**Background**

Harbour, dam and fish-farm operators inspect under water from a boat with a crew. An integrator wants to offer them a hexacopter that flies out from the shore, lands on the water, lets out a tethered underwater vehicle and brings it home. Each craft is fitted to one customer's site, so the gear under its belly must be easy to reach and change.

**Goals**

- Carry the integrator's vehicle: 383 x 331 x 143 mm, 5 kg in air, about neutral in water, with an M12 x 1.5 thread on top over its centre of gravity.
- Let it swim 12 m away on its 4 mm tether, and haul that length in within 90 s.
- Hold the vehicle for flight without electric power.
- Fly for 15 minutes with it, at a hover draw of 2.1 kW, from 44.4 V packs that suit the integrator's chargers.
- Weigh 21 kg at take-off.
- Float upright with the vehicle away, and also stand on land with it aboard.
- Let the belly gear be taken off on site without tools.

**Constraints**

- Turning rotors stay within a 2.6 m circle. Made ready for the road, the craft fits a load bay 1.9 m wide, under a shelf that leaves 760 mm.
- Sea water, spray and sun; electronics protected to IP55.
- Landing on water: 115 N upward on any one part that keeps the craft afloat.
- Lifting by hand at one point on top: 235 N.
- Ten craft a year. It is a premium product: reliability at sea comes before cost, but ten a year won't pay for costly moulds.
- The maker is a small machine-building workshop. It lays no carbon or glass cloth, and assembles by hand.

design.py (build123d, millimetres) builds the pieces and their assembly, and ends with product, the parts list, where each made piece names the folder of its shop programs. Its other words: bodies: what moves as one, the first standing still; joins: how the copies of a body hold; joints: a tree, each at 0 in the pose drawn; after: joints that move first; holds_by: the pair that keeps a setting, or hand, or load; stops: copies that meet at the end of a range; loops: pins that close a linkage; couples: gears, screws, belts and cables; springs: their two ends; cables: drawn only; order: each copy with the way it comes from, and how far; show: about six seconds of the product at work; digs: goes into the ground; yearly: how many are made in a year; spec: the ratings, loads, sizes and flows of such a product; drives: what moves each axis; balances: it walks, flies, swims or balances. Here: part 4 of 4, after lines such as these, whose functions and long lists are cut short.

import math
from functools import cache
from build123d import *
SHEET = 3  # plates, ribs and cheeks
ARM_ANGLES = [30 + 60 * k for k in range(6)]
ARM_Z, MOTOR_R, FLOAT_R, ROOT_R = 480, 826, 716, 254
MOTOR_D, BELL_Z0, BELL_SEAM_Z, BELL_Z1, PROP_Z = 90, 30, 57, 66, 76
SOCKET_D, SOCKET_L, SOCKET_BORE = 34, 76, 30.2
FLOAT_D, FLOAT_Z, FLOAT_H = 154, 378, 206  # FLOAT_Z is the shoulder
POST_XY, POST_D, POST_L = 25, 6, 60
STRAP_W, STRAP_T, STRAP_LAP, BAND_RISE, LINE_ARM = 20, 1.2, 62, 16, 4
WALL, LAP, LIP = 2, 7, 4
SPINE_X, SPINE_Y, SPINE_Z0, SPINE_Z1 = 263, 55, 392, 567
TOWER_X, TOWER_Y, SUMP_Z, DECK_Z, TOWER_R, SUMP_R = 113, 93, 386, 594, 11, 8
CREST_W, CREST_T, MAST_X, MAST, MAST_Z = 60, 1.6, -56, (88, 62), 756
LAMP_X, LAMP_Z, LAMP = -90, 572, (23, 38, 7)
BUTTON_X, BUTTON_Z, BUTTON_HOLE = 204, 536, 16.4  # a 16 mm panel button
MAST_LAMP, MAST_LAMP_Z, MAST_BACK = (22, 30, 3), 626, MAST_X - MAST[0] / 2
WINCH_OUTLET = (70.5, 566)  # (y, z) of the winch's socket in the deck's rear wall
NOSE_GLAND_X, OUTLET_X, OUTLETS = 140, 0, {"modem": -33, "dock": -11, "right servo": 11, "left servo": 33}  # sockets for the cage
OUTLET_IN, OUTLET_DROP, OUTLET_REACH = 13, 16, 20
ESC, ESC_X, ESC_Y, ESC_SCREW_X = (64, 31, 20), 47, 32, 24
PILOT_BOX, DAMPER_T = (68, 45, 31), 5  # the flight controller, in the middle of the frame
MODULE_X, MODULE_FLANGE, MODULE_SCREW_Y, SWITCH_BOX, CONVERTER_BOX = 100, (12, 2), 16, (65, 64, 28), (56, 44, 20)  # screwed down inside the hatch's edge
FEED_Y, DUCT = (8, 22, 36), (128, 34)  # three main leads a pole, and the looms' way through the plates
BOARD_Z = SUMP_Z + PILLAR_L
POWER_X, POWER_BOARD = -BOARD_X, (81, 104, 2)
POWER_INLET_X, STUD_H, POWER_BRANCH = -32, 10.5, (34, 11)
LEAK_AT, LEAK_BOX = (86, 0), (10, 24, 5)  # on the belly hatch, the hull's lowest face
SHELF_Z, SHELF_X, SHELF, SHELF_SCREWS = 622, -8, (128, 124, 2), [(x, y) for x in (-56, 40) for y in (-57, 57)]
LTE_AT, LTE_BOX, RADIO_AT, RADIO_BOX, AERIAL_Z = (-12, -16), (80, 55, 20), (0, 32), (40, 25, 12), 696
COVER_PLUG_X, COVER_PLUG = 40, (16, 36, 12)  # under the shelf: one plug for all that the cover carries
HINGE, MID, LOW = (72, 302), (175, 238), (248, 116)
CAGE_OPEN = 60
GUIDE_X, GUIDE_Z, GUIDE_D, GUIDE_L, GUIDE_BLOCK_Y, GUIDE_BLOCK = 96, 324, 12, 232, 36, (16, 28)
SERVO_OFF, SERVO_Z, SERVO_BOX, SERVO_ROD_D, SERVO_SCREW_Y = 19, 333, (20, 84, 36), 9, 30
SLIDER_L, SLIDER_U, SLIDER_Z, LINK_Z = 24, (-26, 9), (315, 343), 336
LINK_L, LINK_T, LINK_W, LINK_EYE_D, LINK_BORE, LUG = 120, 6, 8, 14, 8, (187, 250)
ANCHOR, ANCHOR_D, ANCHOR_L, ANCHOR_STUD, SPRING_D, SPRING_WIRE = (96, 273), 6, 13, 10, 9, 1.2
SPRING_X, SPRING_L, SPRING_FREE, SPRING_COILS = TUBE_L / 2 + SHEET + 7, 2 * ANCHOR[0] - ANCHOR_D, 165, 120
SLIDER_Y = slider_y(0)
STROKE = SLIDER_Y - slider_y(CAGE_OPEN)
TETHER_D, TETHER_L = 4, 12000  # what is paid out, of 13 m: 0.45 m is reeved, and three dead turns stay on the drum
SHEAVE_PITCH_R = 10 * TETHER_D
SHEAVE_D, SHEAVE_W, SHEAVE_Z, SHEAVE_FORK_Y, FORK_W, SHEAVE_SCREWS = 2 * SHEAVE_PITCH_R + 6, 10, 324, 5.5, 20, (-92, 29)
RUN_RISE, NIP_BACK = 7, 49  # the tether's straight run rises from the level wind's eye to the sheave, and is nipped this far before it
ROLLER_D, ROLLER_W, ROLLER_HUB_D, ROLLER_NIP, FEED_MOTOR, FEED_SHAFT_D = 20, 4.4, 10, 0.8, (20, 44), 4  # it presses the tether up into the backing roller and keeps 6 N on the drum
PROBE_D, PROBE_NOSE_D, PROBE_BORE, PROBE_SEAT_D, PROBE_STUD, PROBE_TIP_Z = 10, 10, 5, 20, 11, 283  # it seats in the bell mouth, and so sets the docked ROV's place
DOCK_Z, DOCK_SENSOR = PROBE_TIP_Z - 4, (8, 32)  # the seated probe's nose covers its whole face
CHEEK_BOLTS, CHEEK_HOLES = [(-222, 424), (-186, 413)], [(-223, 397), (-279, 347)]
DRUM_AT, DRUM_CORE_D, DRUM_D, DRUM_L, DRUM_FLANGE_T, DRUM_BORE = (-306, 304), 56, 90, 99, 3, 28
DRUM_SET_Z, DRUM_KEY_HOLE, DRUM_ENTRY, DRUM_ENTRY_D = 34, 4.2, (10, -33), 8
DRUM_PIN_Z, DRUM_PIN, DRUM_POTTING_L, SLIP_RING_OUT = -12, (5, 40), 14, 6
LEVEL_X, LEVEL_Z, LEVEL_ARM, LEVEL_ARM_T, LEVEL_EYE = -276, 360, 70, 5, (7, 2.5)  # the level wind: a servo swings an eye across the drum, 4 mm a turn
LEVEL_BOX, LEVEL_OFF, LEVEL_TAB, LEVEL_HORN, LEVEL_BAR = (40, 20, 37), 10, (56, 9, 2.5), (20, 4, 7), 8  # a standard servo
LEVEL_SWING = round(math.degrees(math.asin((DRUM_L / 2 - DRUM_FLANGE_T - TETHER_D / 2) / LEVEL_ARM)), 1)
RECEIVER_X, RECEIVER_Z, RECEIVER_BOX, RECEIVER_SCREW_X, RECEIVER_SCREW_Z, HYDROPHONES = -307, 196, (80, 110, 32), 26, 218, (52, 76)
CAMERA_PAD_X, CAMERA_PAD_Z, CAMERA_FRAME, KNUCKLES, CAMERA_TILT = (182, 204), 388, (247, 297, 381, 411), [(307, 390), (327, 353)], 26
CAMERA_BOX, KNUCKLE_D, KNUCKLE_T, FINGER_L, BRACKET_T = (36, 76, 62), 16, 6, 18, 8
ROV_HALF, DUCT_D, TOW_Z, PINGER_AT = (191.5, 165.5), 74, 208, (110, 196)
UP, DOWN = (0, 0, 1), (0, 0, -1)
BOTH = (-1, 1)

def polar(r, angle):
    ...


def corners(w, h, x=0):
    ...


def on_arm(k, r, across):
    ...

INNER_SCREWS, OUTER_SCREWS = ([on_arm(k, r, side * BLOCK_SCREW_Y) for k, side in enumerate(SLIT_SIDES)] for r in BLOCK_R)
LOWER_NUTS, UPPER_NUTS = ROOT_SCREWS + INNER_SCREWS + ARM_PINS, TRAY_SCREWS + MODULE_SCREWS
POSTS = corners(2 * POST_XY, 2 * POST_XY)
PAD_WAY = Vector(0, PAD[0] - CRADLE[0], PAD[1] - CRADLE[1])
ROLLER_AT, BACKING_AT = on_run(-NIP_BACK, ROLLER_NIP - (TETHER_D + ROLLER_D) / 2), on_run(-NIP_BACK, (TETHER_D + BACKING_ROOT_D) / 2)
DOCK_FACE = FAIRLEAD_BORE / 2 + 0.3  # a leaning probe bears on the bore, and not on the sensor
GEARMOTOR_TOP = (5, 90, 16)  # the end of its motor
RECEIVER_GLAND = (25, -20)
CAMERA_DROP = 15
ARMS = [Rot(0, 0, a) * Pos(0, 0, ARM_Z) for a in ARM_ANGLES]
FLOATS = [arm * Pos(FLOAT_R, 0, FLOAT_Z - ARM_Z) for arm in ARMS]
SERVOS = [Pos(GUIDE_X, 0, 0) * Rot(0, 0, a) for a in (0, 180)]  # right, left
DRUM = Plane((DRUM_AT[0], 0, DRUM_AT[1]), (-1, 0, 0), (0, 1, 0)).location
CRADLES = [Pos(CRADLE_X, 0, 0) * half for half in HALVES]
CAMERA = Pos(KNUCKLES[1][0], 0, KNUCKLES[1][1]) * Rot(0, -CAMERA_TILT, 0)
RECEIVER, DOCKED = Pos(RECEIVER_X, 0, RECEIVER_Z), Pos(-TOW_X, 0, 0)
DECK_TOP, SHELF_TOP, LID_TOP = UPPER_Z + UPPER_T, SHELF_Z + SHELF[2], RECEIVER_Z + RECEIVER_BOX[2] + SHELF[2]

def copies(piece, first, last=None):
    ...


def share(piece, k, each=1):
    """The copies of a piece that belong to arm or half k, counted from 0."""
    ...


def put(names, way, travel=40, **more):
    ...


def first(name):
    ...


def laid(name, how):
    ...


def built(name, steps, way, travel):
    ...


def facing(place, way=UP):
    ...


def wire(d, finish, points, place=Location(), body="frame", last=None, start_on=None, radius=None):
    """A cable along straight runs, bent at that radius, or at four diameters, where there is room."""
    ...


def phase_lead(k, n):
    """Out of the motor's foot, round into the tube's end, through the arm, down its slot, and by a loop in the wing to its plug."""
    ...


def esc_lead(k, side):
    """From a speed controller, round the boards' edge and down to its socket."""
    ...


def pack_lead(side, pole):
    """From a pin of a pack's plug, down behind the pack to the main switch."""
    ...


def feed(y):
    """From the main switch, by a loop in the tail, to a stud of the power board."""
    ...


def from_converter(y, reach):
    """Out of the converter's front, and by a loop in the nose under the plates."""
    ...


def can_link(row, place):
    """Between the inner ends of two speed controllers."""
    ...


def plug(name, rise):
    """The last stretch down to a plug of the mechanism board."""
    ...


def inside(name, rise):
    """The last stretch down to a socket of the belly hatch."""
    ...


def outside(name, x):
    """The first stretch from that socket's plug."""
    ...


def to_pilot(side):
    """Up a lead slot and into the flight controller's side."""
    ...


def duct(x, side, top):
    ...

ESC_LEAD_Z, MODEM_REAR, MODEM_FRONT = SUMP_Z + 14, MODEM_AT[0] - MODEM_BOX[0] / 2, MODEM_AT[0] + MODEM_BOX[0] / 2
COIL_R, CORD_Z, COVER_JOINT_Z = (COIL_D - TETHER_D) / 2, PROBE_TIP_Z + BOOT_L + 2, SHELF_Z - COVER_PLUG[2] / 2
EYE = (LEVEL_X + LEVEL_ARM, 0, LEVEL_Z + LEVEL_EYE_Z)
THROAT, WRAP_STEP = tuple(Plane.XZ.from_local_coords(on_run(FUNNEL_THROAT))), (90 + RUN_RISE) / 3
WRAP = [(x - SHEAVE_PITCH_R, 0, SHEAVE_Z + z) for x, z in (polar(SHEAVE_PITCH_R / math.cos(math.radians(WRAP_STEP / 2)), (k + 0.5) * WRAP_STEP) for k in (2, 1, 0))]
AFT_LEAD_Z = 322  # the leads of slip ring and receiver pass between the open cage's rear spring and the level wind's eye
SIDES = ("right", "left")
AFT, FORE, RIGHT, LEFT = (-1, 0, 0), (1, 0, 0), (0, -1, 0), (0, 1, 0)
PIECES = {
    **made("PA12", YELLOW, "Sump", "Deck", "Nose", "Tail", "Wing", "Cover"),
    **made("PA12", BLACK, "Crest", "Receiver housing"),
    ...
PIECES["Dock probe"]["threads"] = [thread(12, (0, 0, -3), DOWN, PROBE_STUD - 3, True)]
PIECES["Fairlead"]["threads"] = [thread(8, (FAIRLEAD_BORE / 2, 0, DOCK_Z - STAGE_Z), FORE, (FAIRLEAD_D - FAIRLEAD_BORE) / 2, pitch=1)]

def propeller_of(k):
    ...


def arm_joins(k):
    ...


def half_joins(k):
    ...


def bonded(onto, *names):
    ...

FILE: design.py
def arm_steps(k):
    out, one = facing(ARMS[k], FORE), lambda piece: f"{piece}-{k + 1}"
    back, side = facing(ARMS[k], AFT), facing(ARMS[k], LEFT)
    posts, screws = share("Float post", k, 4), share("Lower post screw", k, 4)
    buoy = [first(one("Float"))]
    for n, way in enumerate((back, out)):
        buoy += built(f"half collar {2 * k + n + 1}", [first(f"Half collar-{2 * k + n + 1}"), put(posts[2 * n:2 * n + 2], UP), put(screws[2 * n:2 * n + 2], DOWN)], way, 90)
    buoy += built(f"float head {k + 1}", [first(one("Float clamp")), put(one("Float plate"), DOWN), put(share("Float plate screw", k, 2), DOWN)], UP, 40)
    buoy += [put(share("Upper post screw", k, 4), UP), laid(one("Float strap"), "tied")]
    motor = [first(one("Motor mount")), put([one("Motor stator"), one("Motor rotor")], UP), put(share("Motor screw", k, 4), DOWN, 60)]
    arm = [first(one("Arm tube")), *built(f"float {k + 1}", buoy, out, 160), put(one("Float clamp screw"), side), *built(f"motor {k + 1}", motor, out, 120),
           put(share("Mount screw", k, 2), DOWN), *built(f"plug {k + 1}", [first(one("End plug")), laid(one("Potting"), "poured"), laid(one("Plug seal"), "opened")], out, 40)]
    return [*built(f"socket {k + 1}", [first(one("Arm socket")), laid(one("Arm seal"), "opened")], out, 60), *[put(c, out, 90) for c in share("Arm collar", k, 2)],
            *built(f"arm {k + 1}", arm, out, 320), put(one("Arm pin"), UP, 120), put(one("Inner clamp screw"), UP, 120), put(one("Outer clamp screw"), DOWN, 100),
            put(one("Access plug"), DOWN, 30), put(share("Collar screw", k, 2), UP)]


def half_end(k, end):
    """Which of a half's two ends is the one at that end of the craft."""
    return 2 * k + (end * BOTH[k] + 1) // 2


def end_rib_steps(end):
    way, steps = (end, 0, 0), []
    for k in range(2):
        n = half_end(k, end)
        steps += [put(share("Tube plug", n, 4), way), put(f"End rib-{n + 1}", way), put(share("Rib screw", n, 4), way), put(f"Shoe-{n + 1}", DOWN, 20),
                  put(f"Spring post-{n + 1}", way), put(f"Spring post nut-{n + 1}", (-end, 0, 0), 12)]
    return steps


def cradle_steps(k):
    return built(f"cradle {k + 1}", [first(f"Cradle-{k + 1}"), put(share("Cradle pad", k, 2), facing(CRADLES[k], PAD_WAY.normalized())), put(f"Cage tube-{4 * k + 4}", FORE, 400)], DOWN, 120)


def cage_steps():
    fork = [first("Sheave fork-1"), put("Sheave-1", DOWN, 60), put("Sheave axle-1", RIGHT), put("Axle nut-1", LEFT),
            put("Backing roller-1", (-math.tan(math.radians(RUN_RISE)), 0, 1)), put("Backing pin-1", RIGHT), put("Feed roller-1", (-1, 0, -1)), put(["Feed motor-1", "Feed shaft-1"], LEFT)]
    steps = [first("Cage deck-1"), put("Fairlead-1", DOWN), put(copies("Fairlead screw", 1, 2), DOWN), *built("sheave", fork, UP, 40), put(copies("Fork screw", 1, 2), DOWN),
             put(copies("Hanger", 1, 4), UP), put(copies("Guide block", 1, 2), UP), put([*copies("Servo case", 1, 2), *copies("Servo rod", 1, 2)], UP), put("Tether modem-1", UP),
             put(copies("Deck screw", 1, 12), DOWN), put("Dock sensor-1", FORE), put("Sensor nut-1", FORE)]
    for k, out in enumerate((RIGHT, LEFT)):
        rear, front = half_end(k, -1) + 1, half_end(k, 1) + 1
        steps += [put(f"Rail-{k + 1}", FORE, 260), put(share("Hanger screw", k, 2), out), put(f"Rail clamp-{rear}", AFT, 60), put(f"Rail clamp-{front}", FORE, 60),
                  put(share("Rail clamp screw", k, 2), UP), put(f"Rail cap-{rear}", AFT), put(f"Rail cap-{front}", FORE),
                  put(f"Hinge sleeve-{rear}", AFT, 90), put(f"Hinge sleeve-{front}", FORE, 90)]
    steps += [put("Guide rod-1", RIGHT, 240), put(copies("Guide set screw", 1, 2), UP)]
    for k, out in enumerate((RIGHT, LEFT)):
        rear, front, tubes, pin = half_end(k, -1) + 1, half_end(k, 1) + 1, share("Cage tube", k, 4), facing(SERVOS[k], FORE)
        steps += [*built(f"slider {k + 1}", [first(f"Slider-{k + 1}"), put(f"Slider insert-{k + 1}", pin)], out, 40), put(f"Slider screw-{k + 1}", out), put(tubes[0], FORE, 460), put(f"Inner rib-{rear}", AFT, 120), put(tubes[1:3], FORE, 380),
                  put(f"Link lug-{k + 1}", FORE, 160), *built(f"link {k + 1}", [first(f"Link-{k + 1}"), put(share("Link bush", k, 2), pin)], (0, out[1], 1), 8),
                  put(share("Link pin", k, 2), pin, 20), put(f"Inner rib-{front}", FORE, 120)]
    rov = [{"put": ["ROV-1", *copies("ROV lamp", 1, 2)]}, put("Pinger-1", UP), put("Dock probe-1", UP), put("Tether boot-1", UP)]
    return [*steps, *built("ROV", rov, DOWN, 260), *cradle_steps(0), *cradle_steps(1), *end_rib_steps(-1), *end_rib_steps(1), put(copies("Closing spring", 1, 2), DOWN, 20)]


def gland_steps(n, way):
    return [put(f"Gland-{n}", way), put(f"Gland nut-{n}", [-v for v in way], 14)]


def hatch_steps():
    return [first("Belly hatch-1"), put(copies("Outlet", 1, 4), DOWN), put(copies("Outlet nut", 1, 4), UP), put(copies("Speed controller", 1, 6), UP), put(copies("Board pillar", 1, 8), UP),
            put(copies("Sealed screw", 1, 20), DOWN), put("Leak probe-1", UP), put(["Power board-1", "Mechanism board-1"], UP), put(copies("Board screw", 1, 8), UP)]


def module_step(name, end):
    """In through the top hatch, and along under the deck."""
    return {"put": [name], "path": [[0, 0, 8], [-end * 75, 0, 0], [0, 0, 110]]}


def winch_steps():
    receiver = [first("Receiver housing-1"), put(copies("Hydrophone", 1, 4), DOWN), put("Acoustic processor-1", UP), *built("receiver lid", [first("Receiver lid-1"), *gland_steps(2, UP)], UP, 30)]
    drum = [first("Drum-1"), put("Anchor pin-1", AFT, 60), laid("Tether potting-1", "poured"), put("Drum hub-1", LEFT), put(["Slip ring case-1", "Slip ring rotor-1"], RIGHT),
            put(["Bearing inner ring-1", "Bearing outer ring-1"], RIGHT), put(["Bearing inner ring-2", "Bearing outer ring-2"], LEFT)]
    level = [first("Level wind bracket-1"), put(["Level wind servo-1", "Level wind horn-1"], UP), put(copies("Servo screw", 1, 4), UP), put("Level wind arm-1", DOWN), put(copies("Horn screw", 1, 2), DOWN)]
    right = [first("Winch cheek-1"), put("Drum stub-1", LEFT), put(copies("Stub screw", 1, 4), LEFT), put(copies("Stub nut", 1, 4), RIGHT)]
    return [first("Winch cheek-2"), put("Drum stub-2", RIGHT), put(["Winch gearmotor-1", "Winch shaft-1"], LEFT), put(copies("Stub screw", 5, 8), RIGHT), *built("drum", drum, RIGHT, 60),
            put("Drum set screw-1", AFT, 60), laid("Tether coil-1", "wound"), *built("receiver", receiver, RIGHT, 40), put(copies("Receiver screw", 3, 4), LEFT),
            *built("level wind", level, RIGHT, 40), put(copies("Level wind screw", 3, 4), LEFT),
            *built("right cheek", right, RIGHT, 40), put([*copies("Receiver screw", 1, 2), *copies("Level wind screw", 1, 2)], RIGHT)]


ORDER = [
    first("Sump-1"), put(copies("Hatch insert", 1, 8), DOWN), put("Belly gasket-1", DOWN), put(copies("Frame post", 1, 4), UP, 60),
    *built("lower plate", [first("Lower plate-1"), put(copies("Clinch nut", 1, 24), DOWN)], UP, 40), put(copies("Frame screw", 1, 4), UP), put(copies("Root block", 1, 6), UP),
    *built("upper plate", [first("Upper plate-1"), put(copies("Clinch nut", 25, 32), DOWN), put(copies("Clinch nut", 33, 38), UP)], UP, 60), put(copies("Root screw", 1, 12), UP, 60),
    *built("nose", [first("Nose-1"), *gland_steps(1, DOWN), put("Stop button-1", RIGHT), put("Button nut-1", LEFT, 30), put(copies("Vent", 1, 2), UP), put(copies("Camera insert", 1, 2), DOWN)], FORE, 160),
    *built("tail", [first("Tail-1"), put("Vent-3", UP), put(copies("Cheek insert", 1, 2), RIGHT), put(copies("Cheek insert", 3, 4), LEFT)], AFT, 160),
    *built("deck", [first("Deck-1"), put(copies("Cover insert", 1, 4), UP), put("Outlet-5", AFT), put("Outlet nut-5", FORE, 14), put("Lamp-1", RIGHT), put("Lamp-2", LEFT)], UP, 90),
    put("Wing-1", RIGHT, 160), put("Wing-2", LEFT, 160), put("Rubbing strip-1", AFT, 160), put("Rubbing strip-2", FORE, 160),
    *[step for k in range(6) for step in arm_steps(k)], laid("Line band-1", "tied"),
    *built("winch", winch_steps(), AFT, 140), put(copies("Cheek screw", 1, 2), RIGHT), put(copies("Cheek screw", 3, 4), LEFT),
    put("Camera bracket-1", DOWN, 12), put(copies("Bracket screw", 1, 2), DOWN, 20), put("Camera link-1", FORE),
    put(["Camera-1", "Lens port-1"], facing(CAMERA, DOWN)), put(copies("Knuckle screw", 1, 2), RIGHT), put(copies("Knuckle nut", 1, 2), LEFT),
    # all that follows goes into the closed hull, and so comes out of it again
    *built("belly hatch", hatch_steps(), DOWN, 70), put(copies("Hatch screw", 1, 8), DOWN),
    *built("cage", cage_steps(), DOWN, 240), put(copies("Release knob", 1, 2), RIGHT), put(copies("Release knob", 3, 4), LEFT),
    put("Damper-1", UP, 150), put("Flight controller-1", UP, 150), module_step("Main switch-1", -1), module_step("Converter-1", 1), put(copies("Module screw", 1, 4), UP, 110),
    put("Battery tray-1", UP, 110), put(copies("Tray screw", 1, 4), UP, 110),
    *[step for k in (1, 2) for step in built(f"pack {k}", [first(f"Battery-{k}"), laid(f"Lifting loop-{k}", "tied")], UP, 120)],
    laid("Battery strap-1", "tied"), laid("Battery strap-2", "tied"), put(copies("Battery plug", 1, 2), AFT, 18), put("Gasket-1", UP),
    *built("cover", [first("Cover-1"), put("Satellite aerial-1", UP), put("Crest-1", UP, 170), put("Mast lamp-1", AFT),
                     *built("shelf", [first("Radio shelf-1"), put(["LTE module-1", "Radio receiver-1"], UP), put("Cover socket-1", DOWN)], DOWN, 70),
                     put(copies("Shelf screw", 1, 4), DOWN), put("Cover plug-1", FORE, 12)], UP, 60),
    put(copies("Cover knob", 1, 4), UP),
    put([propeller_of(k) for k in range(6)], UP), put(copies("Propeller screw", 1, 24), UP),
]

# Rails:  44.4 V  two packs in parallel, by QS10 plugs (180 A, 400 A peak) and the main switch: 52 A in hover, 154 A rated, 216 A at most;
#                 three leads and three 85 A studs a pole to the power board, which shares it among six 60 A controllers
#         12 V    converter's first stage, on the board's 7.5 A fuse: mechanism board (10.5 A at most), LTE module and camera; each lead that leaves the mechanism board has its fuse
#         5 V     converter's second stage, 2 A: flight controller, satellite aerial, radio receiver, mast lamp
# Rotors: three phase leads each, inside the arm, from its controller; commands on a CAN chain from the flight controller, which also reads the main switch
# Cage servos (1.2 A, potentiometer) and winch (3 A, 6.25 A peak, Hall counter): one H bridge each on the mechanism board, by the belly sockets and the deck's rear socket, where two 4 A contacts share each pole of the winch's motor
# Level wind (0.5 A): pulses from the mechanism board, which follow the Hall count; its lead runs with the winch's
#                 the rear socket's other four contacts: 12 V and ground, which level wind and Hall counter share, one for the count and one for the pulses
# Feed motor (0.25 A): a switch on the mechanism board runs it while the winch pays out; on hauling in, its clutch slips and brakes the tether
# Dock sensor, feed motor and acoustic processor (by sealed plugs on the modem's box), leak probe and lamps: the mechanism board, which has a serial line to the flight controller
# Service: packs, tray, avionics, switch and converter through the cover, which unplugs; cage and winch come off together by their plugs and eight thumb screws,
#          and the belly hatch then hangs 80 low on its leads, with controllers, boards and fuse
# Stop button: opens the main switch, which cuts all drives.  ROV: tether, slip ring, modem, LTE module
CABLES = [
    wire(TETHER_D, "#e3c81e", [(DRUM_AT[0], 0, DRUM_AT[1] + COIL_R), EYE], last="level wind"),
    wire(TETHER_D, "#e3c81e", [EYE, THROAT, *WRAP, (0, 0, CORD_Z)], start_on="level wind", radius=SHEAVE_PITCH_R),
    wire(TETHER_D, "#e3c81e", [(0, 0, CORD_Z), (0, 0, TOW_Z - PROBE_STUD - 2)], last="ROV"),
    wire(TETHER_D, "#e3c81e", [(DRUM_CORE_D / 2 - 2, *DRUM_ENTRY), (-2, *DRUM_ENTRY), (-2, DRUM_ENTRY[0] - 3, DRUM_PIN_Z - DRUM_POTTING_L / 2)], DRUM, "drum"),
    wire(1.5, "grey", [(0, -4, DRUM_PIN_Z - DRUM_POTTING_L / 2), (0, -4, 23 - SPINE_Y - SLIP_RING_OUT)], DRUM, "drum"),
    *[phase_lead(k, n) for k in range(6) for n in range(3)],
    *[esc_lead(k, side) for k in range(6) for side in BOTH],
    *[pack_lead(side, pole) for side in BOTH for pole in BOTH],
    *[feed(side * y) for side in BOTH for y in FEED_Y],
    *[wire(2.5, finish, [*from_converter(POWER_BRANCH[1] + y, 190), *[(POWER_X + POWER_BRANCH[0], POWER_BRANCH[1] + y, z) for z in (450, BOARD_Z + POWER_BOARD[2])]]) for y, finish in ((-2.5, "black"), (2.5, "red"))],
    *[can_link(row, place) for row in BOTH for place in (-1, 0)],
    wire(2, "grey", [(row * (ESC_X - ESC[0] / 2), -44, ESC_LEAD_Z + 2) for row in BOTH]),
    wire(2, "grey", [(ESC_X - ESC[0] / 2, 44, ESC_LEAD_Z + 2), (3, 44, ESC_LEAD_Z + 2), (3, 44, 426), (-9, 110, 426), (-9, 110, 444), *to_pilot(1)]),
    wire(2, "grey", [(ESC[0] / 2 - ESC_X, 44, ESC_LEAD_Z + 2), (-3, 44, ESC_LEAD_Z + 2), (-3, 44, 453), (-190, 0, 453), (-190, 0, 506), (-MODULE_X - SWITCH_BOX[0], 0, 506)]),
    wire(4, "red", [*from_converter(-14, 190), *plug("supply", 39)]),
    wire(3, "red", [(MODULE_X + CONVERTER_BOX[0], -4, 510), (172, -4, 510), (172, -4, 480), (PILOT_BOX[0] / 2, -4, 480)]),
    wire(3, "grey", [*plug("pilot", 22)[::-1], (60, -105, 430), (9, -110, 444), *to_pilot(-1)]),
    wire(2, "grey", [(LEAK_AT[0] + 4, -8, SUMP_Z + LEAK_BOX[2]), (LEAK_AT[0] + 4, -8, BOARD_Z + 16), *plug("leak", 16)]),
    wire(2.5, "red", [(BUTTON_X, 26 - SPINE_Y, BUTTON_Z), (BUTTON_X, 0, BUTTON_Z), (BUTTON_X + 22, 0, BUTTON_Z), (BUTTON_X + 22, 34, 510), (150, 42, 510), (100, 80, 516), (-100, 80, 516), (-130, 40, 545), (-150, 20, 545),
                      (-150, 20, DECK_TOP + SWITCH_BOX[2])]),
    *[wire(2.5, "grey", [(LAMP_X, side * TOWER_Y, LAMP_Z), (LAMP_X, side * 76, LAMP_Z), (-70, side * 76, 540), (95, side * 76, 540), *duct(side * 8, side, 530), *plug("lamps", 32)]) for side in BOTH],
    # the cover's leads meet in its socket; one loom, with a loop that lies on the packs, runs from the plug to the duct and branches there
    *[wire(d, "grey", [*start, (COVER_PLUG_X - 5, y, top), (COVER_PLUG_X - 5, y, SHELF_Z)]) for d, start, y, top in (
        (3, [(MAST_X, 0, AERIAL_Z), (MAST_X, 0, 658)], 0, 658), (2.5, [(RADIO_AT[0], RADIO_AT[1], SHELF_TOP + RADIO_BOX[2]), (RADIO_AT[0], RADIO_AT[1], 654)], 9, 654),
        (2, [(MAST_BACK - 0.5, 0, MAST_LAMP_Z + 5), (-74, 0, MAST_LAMP_Z + 5), (-60, 15.5, MAST_LAMP_Z + 5), (10, 15.5, 640)], 12, 648), (5, [(-10, -9, SHELF_TOP + LTE_BOX[2]), (-10, -9, 664)], -9, 664))],
    wire(7, "black", [(COVER_PLUG_X + COVER_PLUG[0], 0, COVER_JOINT_Z), (78, 0, COVER_JOINT_Z - 2), (78, -52, 600), (24, -52, 593), (24, DUCT[1], 598), (97, DUCT[1], 608), (97, DUCT[1], 548), (*DUCT, 520), (*DUCT, 492)]),
    wire(4, "grey", [(*DUCT, 492), (*DUCT, 478), (96, 4, 478), (PILOT_BOX[0] / 2, 4, 478)]),
    wire(3, "red", [(*DUCT, 492), (*DUCT, 482), (172, 18, 482), (172, 18, 510), (MODULE_X + CONVERTER_BOX[0], 18, 510)]),
    wire(4, "blue", [(*DUCT, 492), (DUCT[0], DUCT[1], 468), (DUCT[0] + 4, DUCT[1] - 6, 440), (150, -30, 428), *inside("modem", 42)]),
    wire(4, "black", [(*DUCT, 492), (DUCT[0] + 6, DUCT[1], 470), (DUCT[0] + 6, DUCT[1], 440), (NOSE_GLAND_X, 0, 420), (NOSE_GLAND_X, 0, 354), (290, 30, 345),
                      *[tuple((CAMERA * Pos(0, y, -CAMERA_DROP - 20)).position) for y in (62, CAMERA_BOX[1] / 2)]], last="camera"),
    *[wire(3.5, "black", [*plug(name, rise)[::-1], *inside(name, rise)]) for name, rise in (("dock", 32), ("right servo", 19), ("left servo", 19))],
    *[wire(4, "black", [*outside(name, 48), (48, y, 328), (MODEM_FRONT, y, 328)]) for name, y in (("modem", -33), ("dock", -22))],
    wire(3.5, "black", [*outside("right servo", 53), (53, 11, 335), (GUIDE_X - SERVO_OFF - SERVO_BOX[0] / 2, 11, 335)]),
    wire(3.5, "black", [*outside("left servo", 143), (143, 22, 322), (GUIDE_X + SERVO_OFF + SERVO_BOX[0] / 2, 22, 322)]),
    wire(5, "black", [*plug("winch", 32)[::-1], (175, 38, 445), (175, 38, 534), (135, 38, 534), (100, 73, 530), (-40, WINCH_OUTLET[0], 530), (-82, *WINCH_OUTLET), (OUTLET_IN - TOWER_X, *WINCH_OUTLET)]),
    wire(5, "black", [*[(-TOWER_X - OUTLET_DROP, WINCH_OUTLET[0] + reach, WINCH_OUTLET[1]) for reach in (OUTLET_REACH, 52)],
                      (-215, 95, 545), (-245, 78, 480), *[tuple((DRUM * Pos(0, rise, SPINE_Y + SHEET) * Pos(GEARMOTOR_TOP)).position) for rise in (30, 0)]]),
    wire(2.5, "black", [*plug("level wind", 28)[::-1], *plug("winch", 28)]),  # its cores join the winch's cable at that plug
    wire(3, "black", [(-245, 78, 480), (CHEEK_HOLES[0][0], 84, CHEEK_HOLES[0][1]), (CHEEK_HOLES[0][0], 0, CHEEK_HOLES[0][1]), (-232, 0, 388), (LEVEL_X + LEVEL_OFF + LEVEL_BOX[0] / 2, 0, 388)]),
    wire(3, "black", [*[(ROLLER_AT[0], y, ROLLER_AT[1]) for y in (FORK_W / 2 + FEED_MOTOR[1], 66)], (-110, 66, 328), (-110, -22, 330), (MODEM_REAR, -22, 337)]),
    wire(3, "black", [(DOCK_FACE + DOCK_SENSOR[1], 0, DOCK_Z), (56, 0, DOCK_Z), (56, -22, 318), (MODEM_FRONT, -22, 318)]),
    wire(3, "black", [(DRUM_AT[0], -SPINE_Y - SLIP_RING_OUT - 1, DRUM_AT[1]), (DRUM_AT[0], -74, DRUM_AT[1]), (-330, -68, 358), (-322, -64, 402), (-296, -64, 398), (-284, -68, AFT_LEAD_Z), (-250, -68, AFT_LEAD_Z),
                      (-230, -33, AFT_LEAD_Z), (MODEM_REAR, -33, AFT_LEAD_Z)]),

    wire(3.5, "black", [(RECEIVER_X + RECEIVER_GLAND[0], RECEIVER_GLAND[1], RECEIVER_Z + WALL + 12), (RECEIVER_X + RECEIVER_GLAND[0], RECEIVER_GLAND[1], 262), (-250, -24, 275), (-250, -28, AFT_LEAD_Z), (MODEM_REAR, -28, AFT_LEAD_Z)]),
    *[wire(2, "grey", [(x, y, 5), (x, y, 13), (x / 2, y, 13), (x / 2, y * 22 / 38, 9)], RECEIVER) for x, y in corners(*HYDROPHONES)],
    wire(3, "#c22b4d", [*[(x * 1.34, y * 1.34, 30 + 2 * n) for n, (x, y) in enumerate(POSTS[k] for k in (2, 0, 1, 3))], (POST_XY + 10, -POST_XY + 3, 36), (POST_XY + 26, -POST_XY + 3, 20), (FLOAT_D / 2, -22, -2),
                        (FLOAT_D / 2, -22, -FLOAT_H)], FLOATS[LINE_ARM]),  # the recovery line, tied round the posts
    wire(1.5, "#c22b4d", [(BUTTON_X, -SPINE_Y - 1, BUTTON_Z - 10), (BUTTON_X + 1, -66, 516), (214, -100, 514), *[(*on_arm(5, ROOT_R + 10, 0), ARM_Z + SOCKET_D / 2 + rise) for rise in (14, 0)]]),  # the button's lanyard
]

product = {
    "name": "Air-and-water hexacopter with tethered underwater vehicle",
    "yearly": 10,
    "pieces": PIECES,
    "bodies": {
        "frame": ["Sump-1"],
        **{f"rotor {k + 1}": [f"Motor rotor-{k + 1}", propeller_of(k), *share("Propeller screw", k, 4)] for k in range(6)},
        **{f"{side} half": [*share("Cage tube", k, 4), *share("Tube plug", k, 8), *share("Rib screw", k, 8), *share("Inner rib", k, 2), *share("End rib", k, 2), *share("Spring post", k, 2),
                            *share("Spring post nut", k, 2), *share("Shoe", k, 2), f"Cradle-{k + 1}", *share("Cradle pad", k, 2), f"Link lug-{k + 1}", f"Link pin-{2 * k + 2}"] for k, side in enumerate(SIDES)},
        **{f"{side} slider": [f"Slider-{k + 1}", f"Servo rod-{k + 1}", f"Slider screw-{k + 1}", f"Slider insert-{k + 1}", f"Link pin-{2 * k + 1}"] for k, side in enumerate(SIDES)},
        **{f"{side} link": [f"Link-{k + 1}", *share("Link bush", k, 2)] for k, side in enumerate(SIDES)},
        "drum": ["Drum-1", "Drum hub-1", "Winch shaft-1", "Drum set screw-1", "Tether coil-1", "Anchor pin-1", "Tether potting-1", "Slip ring rotor-1", *copies("Bearing outer ring", 1, 2)],
        "level wind": ["Level wind horn-1", "Level wind arm-1", *copies("Horn screw", 1, 2)],
        "sheave": ["Sheave-1"],
        "feed roller": ["Feed shaft-1", "Feed roller-1"],
        "backing roller": ["Backing roller-1"],
        "camera arm": ["Camera link-1", *copies("Knuckle screw", 1, 2), *copies("Knuckle nut", 1, 2)],
        "camera": ["Camera-1", "Lens port-1"],
        "ROV": ["ROV-1", "Pinger-1", "Dock probe-1", "Tether boot-1", *copies("ROV lamp", 1, 2)],
    },
    "joins": [
        *bonded("Sump-1", "Nose-1", "Tail-1", "Wing-1", "Wing-2", "Belly gasket-1"), ["Leak probe-1", "Belly hatch-1", "glue"],
        *bonded("Sump-1", *copies("Frame post", 1, 4)),  # bedded in sealant, which closes the pins' holes
        *bonded("Deck-1", "Nose-1", "Tail-1", "Wing-1", "Wing-2", "Lamp-1", "Lamp-2", "Gasket-1"),
        *bonded("Nose-1", "Wing-1", "Wing-2", "Rubbing strip-2", "Vent-1", "Vent-2"),
        *bonded("Tail-1", "Wing-1", "Wing-2", "Rubbing strip-1", "Vent-3"),
        *bonded("Cover-1", "Crest-1", "Satellite aerial-1"), ["Mast lamp-1", "Crest-1", "glue"],
        *bonded("Receiver housing-1", "Receiver lid-1", "Acoustic processor-1", *copies("Hydrophone", 1, 4)),
        ["Slip ring case-1", "Drum stub-1", "glue"], ["Feed motor-1", "Sheave fork-1", "glue"], ["Tether potting-1", "Anchor pin-1", "glue"], ["Anchor pin-1", "Drum-1", "press"],
        ["Backing pin-1", "Sheave fork-1", "press"], ["Tether boot-1", "Dock probe-1", "glue"],
        # these light modules sit on mounting tape, which peels for a change
        *bonded("Radio shelf-1", "LTE module-1", "Radio receiver-1", "Cover socket-1"), *bonded("Lower plate-1", "Damper-1"), *bonded("Damper-1", "Flight controller-1"),
        ["Pinger-1", "ROV-1", "glue"],  # bedded in its saddle under two cable ties
        *bonded("Camera-1", "Lens port-1"), *bonded("ROV-1", *copies("ROV lamp", 1, 2)),  # sealed in by those units' makers
        # the knurled inserts are melted in, and the nuts clinched
        *[[name, onto, "press"] for piece, count, onto in (("Cover insert", 4, "Deck-1"), ("Hatch insert", 8, "Sump-1"), ("Camera insert", 2, "Nose-1"), ("Cheek insert", 4, "Tail-1"))
          for name in copies(piece, 1, count)],
        *[[f"Clinch nut-{k + 1}", plate, "press"] for k, plate in enumerate(["Lower plate-1"] * len(LOWER_NUTS) + ["Upper plate-1"] * len(UPPER_NUTS + OUTER_SCREWS))],
        ["Cover plug-1", "Cover socket-1", "press"], ["Slip ring rotor-1", "Drum-1", "press"], ["Line band-1", f"Float-{LINE_ARM + 1}", "tie"],
        *[[band, held, "tie"] for band in copies("Battery strap", 1, 2) for held in ("Battery-1", "Battery-2", "Battery tray-1")],
        *[join for k in range(6) for join in arm_joins(k)],
        *[join for k in range(2) for join in half_joins(k)],
    ],
    "joints": [
        *[{"name": f"rotor {k + 1}", "type": "hinge", "on": "frame", "moves": f"rotor {k + 1}", "at": [*polar(MOTOR_R, a), ARM_Z + BELL_Z0], "axis": UP} for k, a in enumerate(ARM_ANGLES)],
        *[joint for side, y in zip(SIDES, BOTH) for joint in (
            {"name": f"{side} servo", "type": "slide", "on": "frame", "moves": f"{side} slider", "at": [GUIDE_X, y * SLIDER_Y, GUIDE_Z], "axis": [0, -y, 0], "range": [0, STROKE]},
            {"name": f"{side} link", "type": "hinge", "on": f"{side} slider", "moves": f"{side} link", "at": [GUIDE_X - y * (SLIDER_U[1] + 3), y * SLIDER_Y, LINK_Z], "axis": [y, 0, 0]},
            {"name": f"{side} cage", "type": "hinge", "on": "frame", "moves": f"{side} half", "at": [0, y * HINGE[0], HINGE[1]], "axis": [y, 0, 0], "range": [0, CAGE_OPEN]})],
        {"name": "winch", "type": "hinge", "on": "frame", "moves": "drum", "at": [DRUM_AT[0], 0, DRUM_AT[1]], "axis": LEFT, "range": [0, round(math.degrees(TETHER_L / COIL_R))],
         "after": {"right servo": STROKE, "left servo": STROKE}},
        {"name": "level wind", "type": "hinge", "on": "frame", "moves": "level wind", "at": [LEVEL_X, 0, LEVEL_Z], "axis": UP, "range": [-LEVEL_SWING, LEVEL_SWING]},
        {"name": "feed", "type": "hinge", "on": "frame", "moves": "feed roller", "at": [ROLLER_AT[0], 0, ROLLER_AT[1]], "axis": LEFT},
        {"name": "backing roller", "type": "hinge", "on": "frame", "moves": "backing roller", "at": [BACKING_AT[0], 0, BACKING_AT[1]], "axis": RIGHT},
        {"name": "camera swing", "type": "hinge", "on": "frame", "moves": "camera arm", "at": [KNUCKLES[0][0], 0, KNUCKLES[0][1]], "axis": LEFT, "range": [-160, 55], "holds_by": ["Camera link-1", "Camera bracket-1"]},
        {"name": "camera tilt", "type": "hinge", "on": "camera arm", "moves": "camera", "at": [KNUCKLES[1][0], 0, KNUCKLES[1][1]], "axis": LEFT, "range": [-118, 114], "holds_by": ["Camera-1", "Camera link-1"]},
        {"name": "sheave", "type": "hinge", "on": "frame", "moves": "sheave", "at": [-SHEAVE_PITCH_R, 0, SHEAVE_Z], "axis": LEFT},
        {"name": "tether", "type": "cord", "on": "frame", "moves": "ROV", "at": [0, 0, CORD_Z], "axis": DOWN, "range": [0, TETHER_L], "after": {"right servo": STROKE, "left servo": STROKE}},
    ],
    "loops": [{"between": [f"{side} link", f"{side} half"], "at": [GUIDE_X - y * (SLIDER_U[1] + 3), y * LUG[0], LUG[1]], "axis": FORE} for side, y in zip(SIDES, BOTH)],
    "couples": [{"follows": "tether", "drive": "winch", "ratio": math.radians(COIL_R), "drum": "Drum-1"}],
    "stops": [{"joint": f"{side} servo", "at": end, "between": [f"Servo rod-{k + 1}", f"Servo case-{k + 1}"]} for k, side in enumerate(SIDES) for end in (0, STROKE)],
    "springs": [{"copy": f"Closing spring-{k + 1}", "from": ["right half", [end * SPRING_X, -SPRING_L / 2, ANCHOR[1]]], "to": ["left half", [end * SPRING_X, SPRING_L / 2, ANCHOR[1]]]} for k, end in enumerate(BOTH)],
    "drives": [  # "brake" is a self-locking screw or worm
        *[{"joint": f"rotor {k + 1}", "by": [f"Motor stator-{k + 1}", f"Motor rotor-{k + 1}"], "rated": 2.8, "peak": 3.6, "speed": 19800} for k in range(6)],
        *[{"joint": f"{side} servo", "by": [f"Servo case-{k + 1}", f"Servo rod-{k + 1}"], "rated": 150, "peak": 250, "speed": 13, "brake": True} for k, side in enumerate(SIDES)],
        {"joint": "winch", "by": ["Winch gearmotor-1", "Winch shaft-1"], "rated": 2.4, "peak": 5, "speed": 330, "brake": True},  # 38 % of 36 W; 0.22 m/s of tether
        {"joint": "level wind", "by": ["Level wind servo-1", "Level wind horn-1"], "rated": 1.2, "peak": 3.4, "speed": 300},
        {"joint": "feed", "by": ["Feed motor-1", "Feed shaft-1"], "rated": 0.06, "peak": 0.06, "speed": 1560},  # its clutch's torque; it runs a quarter faster than the drum
    ],
    "balances": True,
    "digs": ["ROV-1", "Pinger-1", "Dock probe-1", "Tether boot-1", *copies("ROV lamp", 1, 2)],
    "cables": CABLES,
    "order": ORDER,
    "show": [
        {"move": {f"rotor {k + 1}": 1080 * (-1) ** k for k in range(6)}, "seconds": 1.5, "steady": True},
        {"move": {"right servo": STROKE, "left servo": STROKE}, "seconds": 1},
        {"move": {"winch": 540, "level wind": 5, "feed": 2050}, "seconds": 1.2},
        {"move": {"winch": 0, "level wind": 0, "feed": 0}, "seconds": 1.2},
        {"move": {"right servo": 0, "left servo": 0}, "seconds": 1},
        {"move": {f"rotor {k + 1}": 2160 * (-1) ** k for k in range(6)}, "seconds": 1.5, "steady": True},
    ],
    "spec": {"grams": 21000, "size": [None, None, 760], "volts": 44.4, "watts": 2100, "run_hours": 0.25, "ip": 55,
             "loads": [{"on": "Motor mount-1", "newtons": 77, "way": UP},  # full thrust
                       {"on": "Float-1", "newtons": 115, "way": UP},  # three times its buoyancy, on landing
                       {"on": "Crest-1", "newtons": 235, "way": UP}]},  # carried by its handle
}
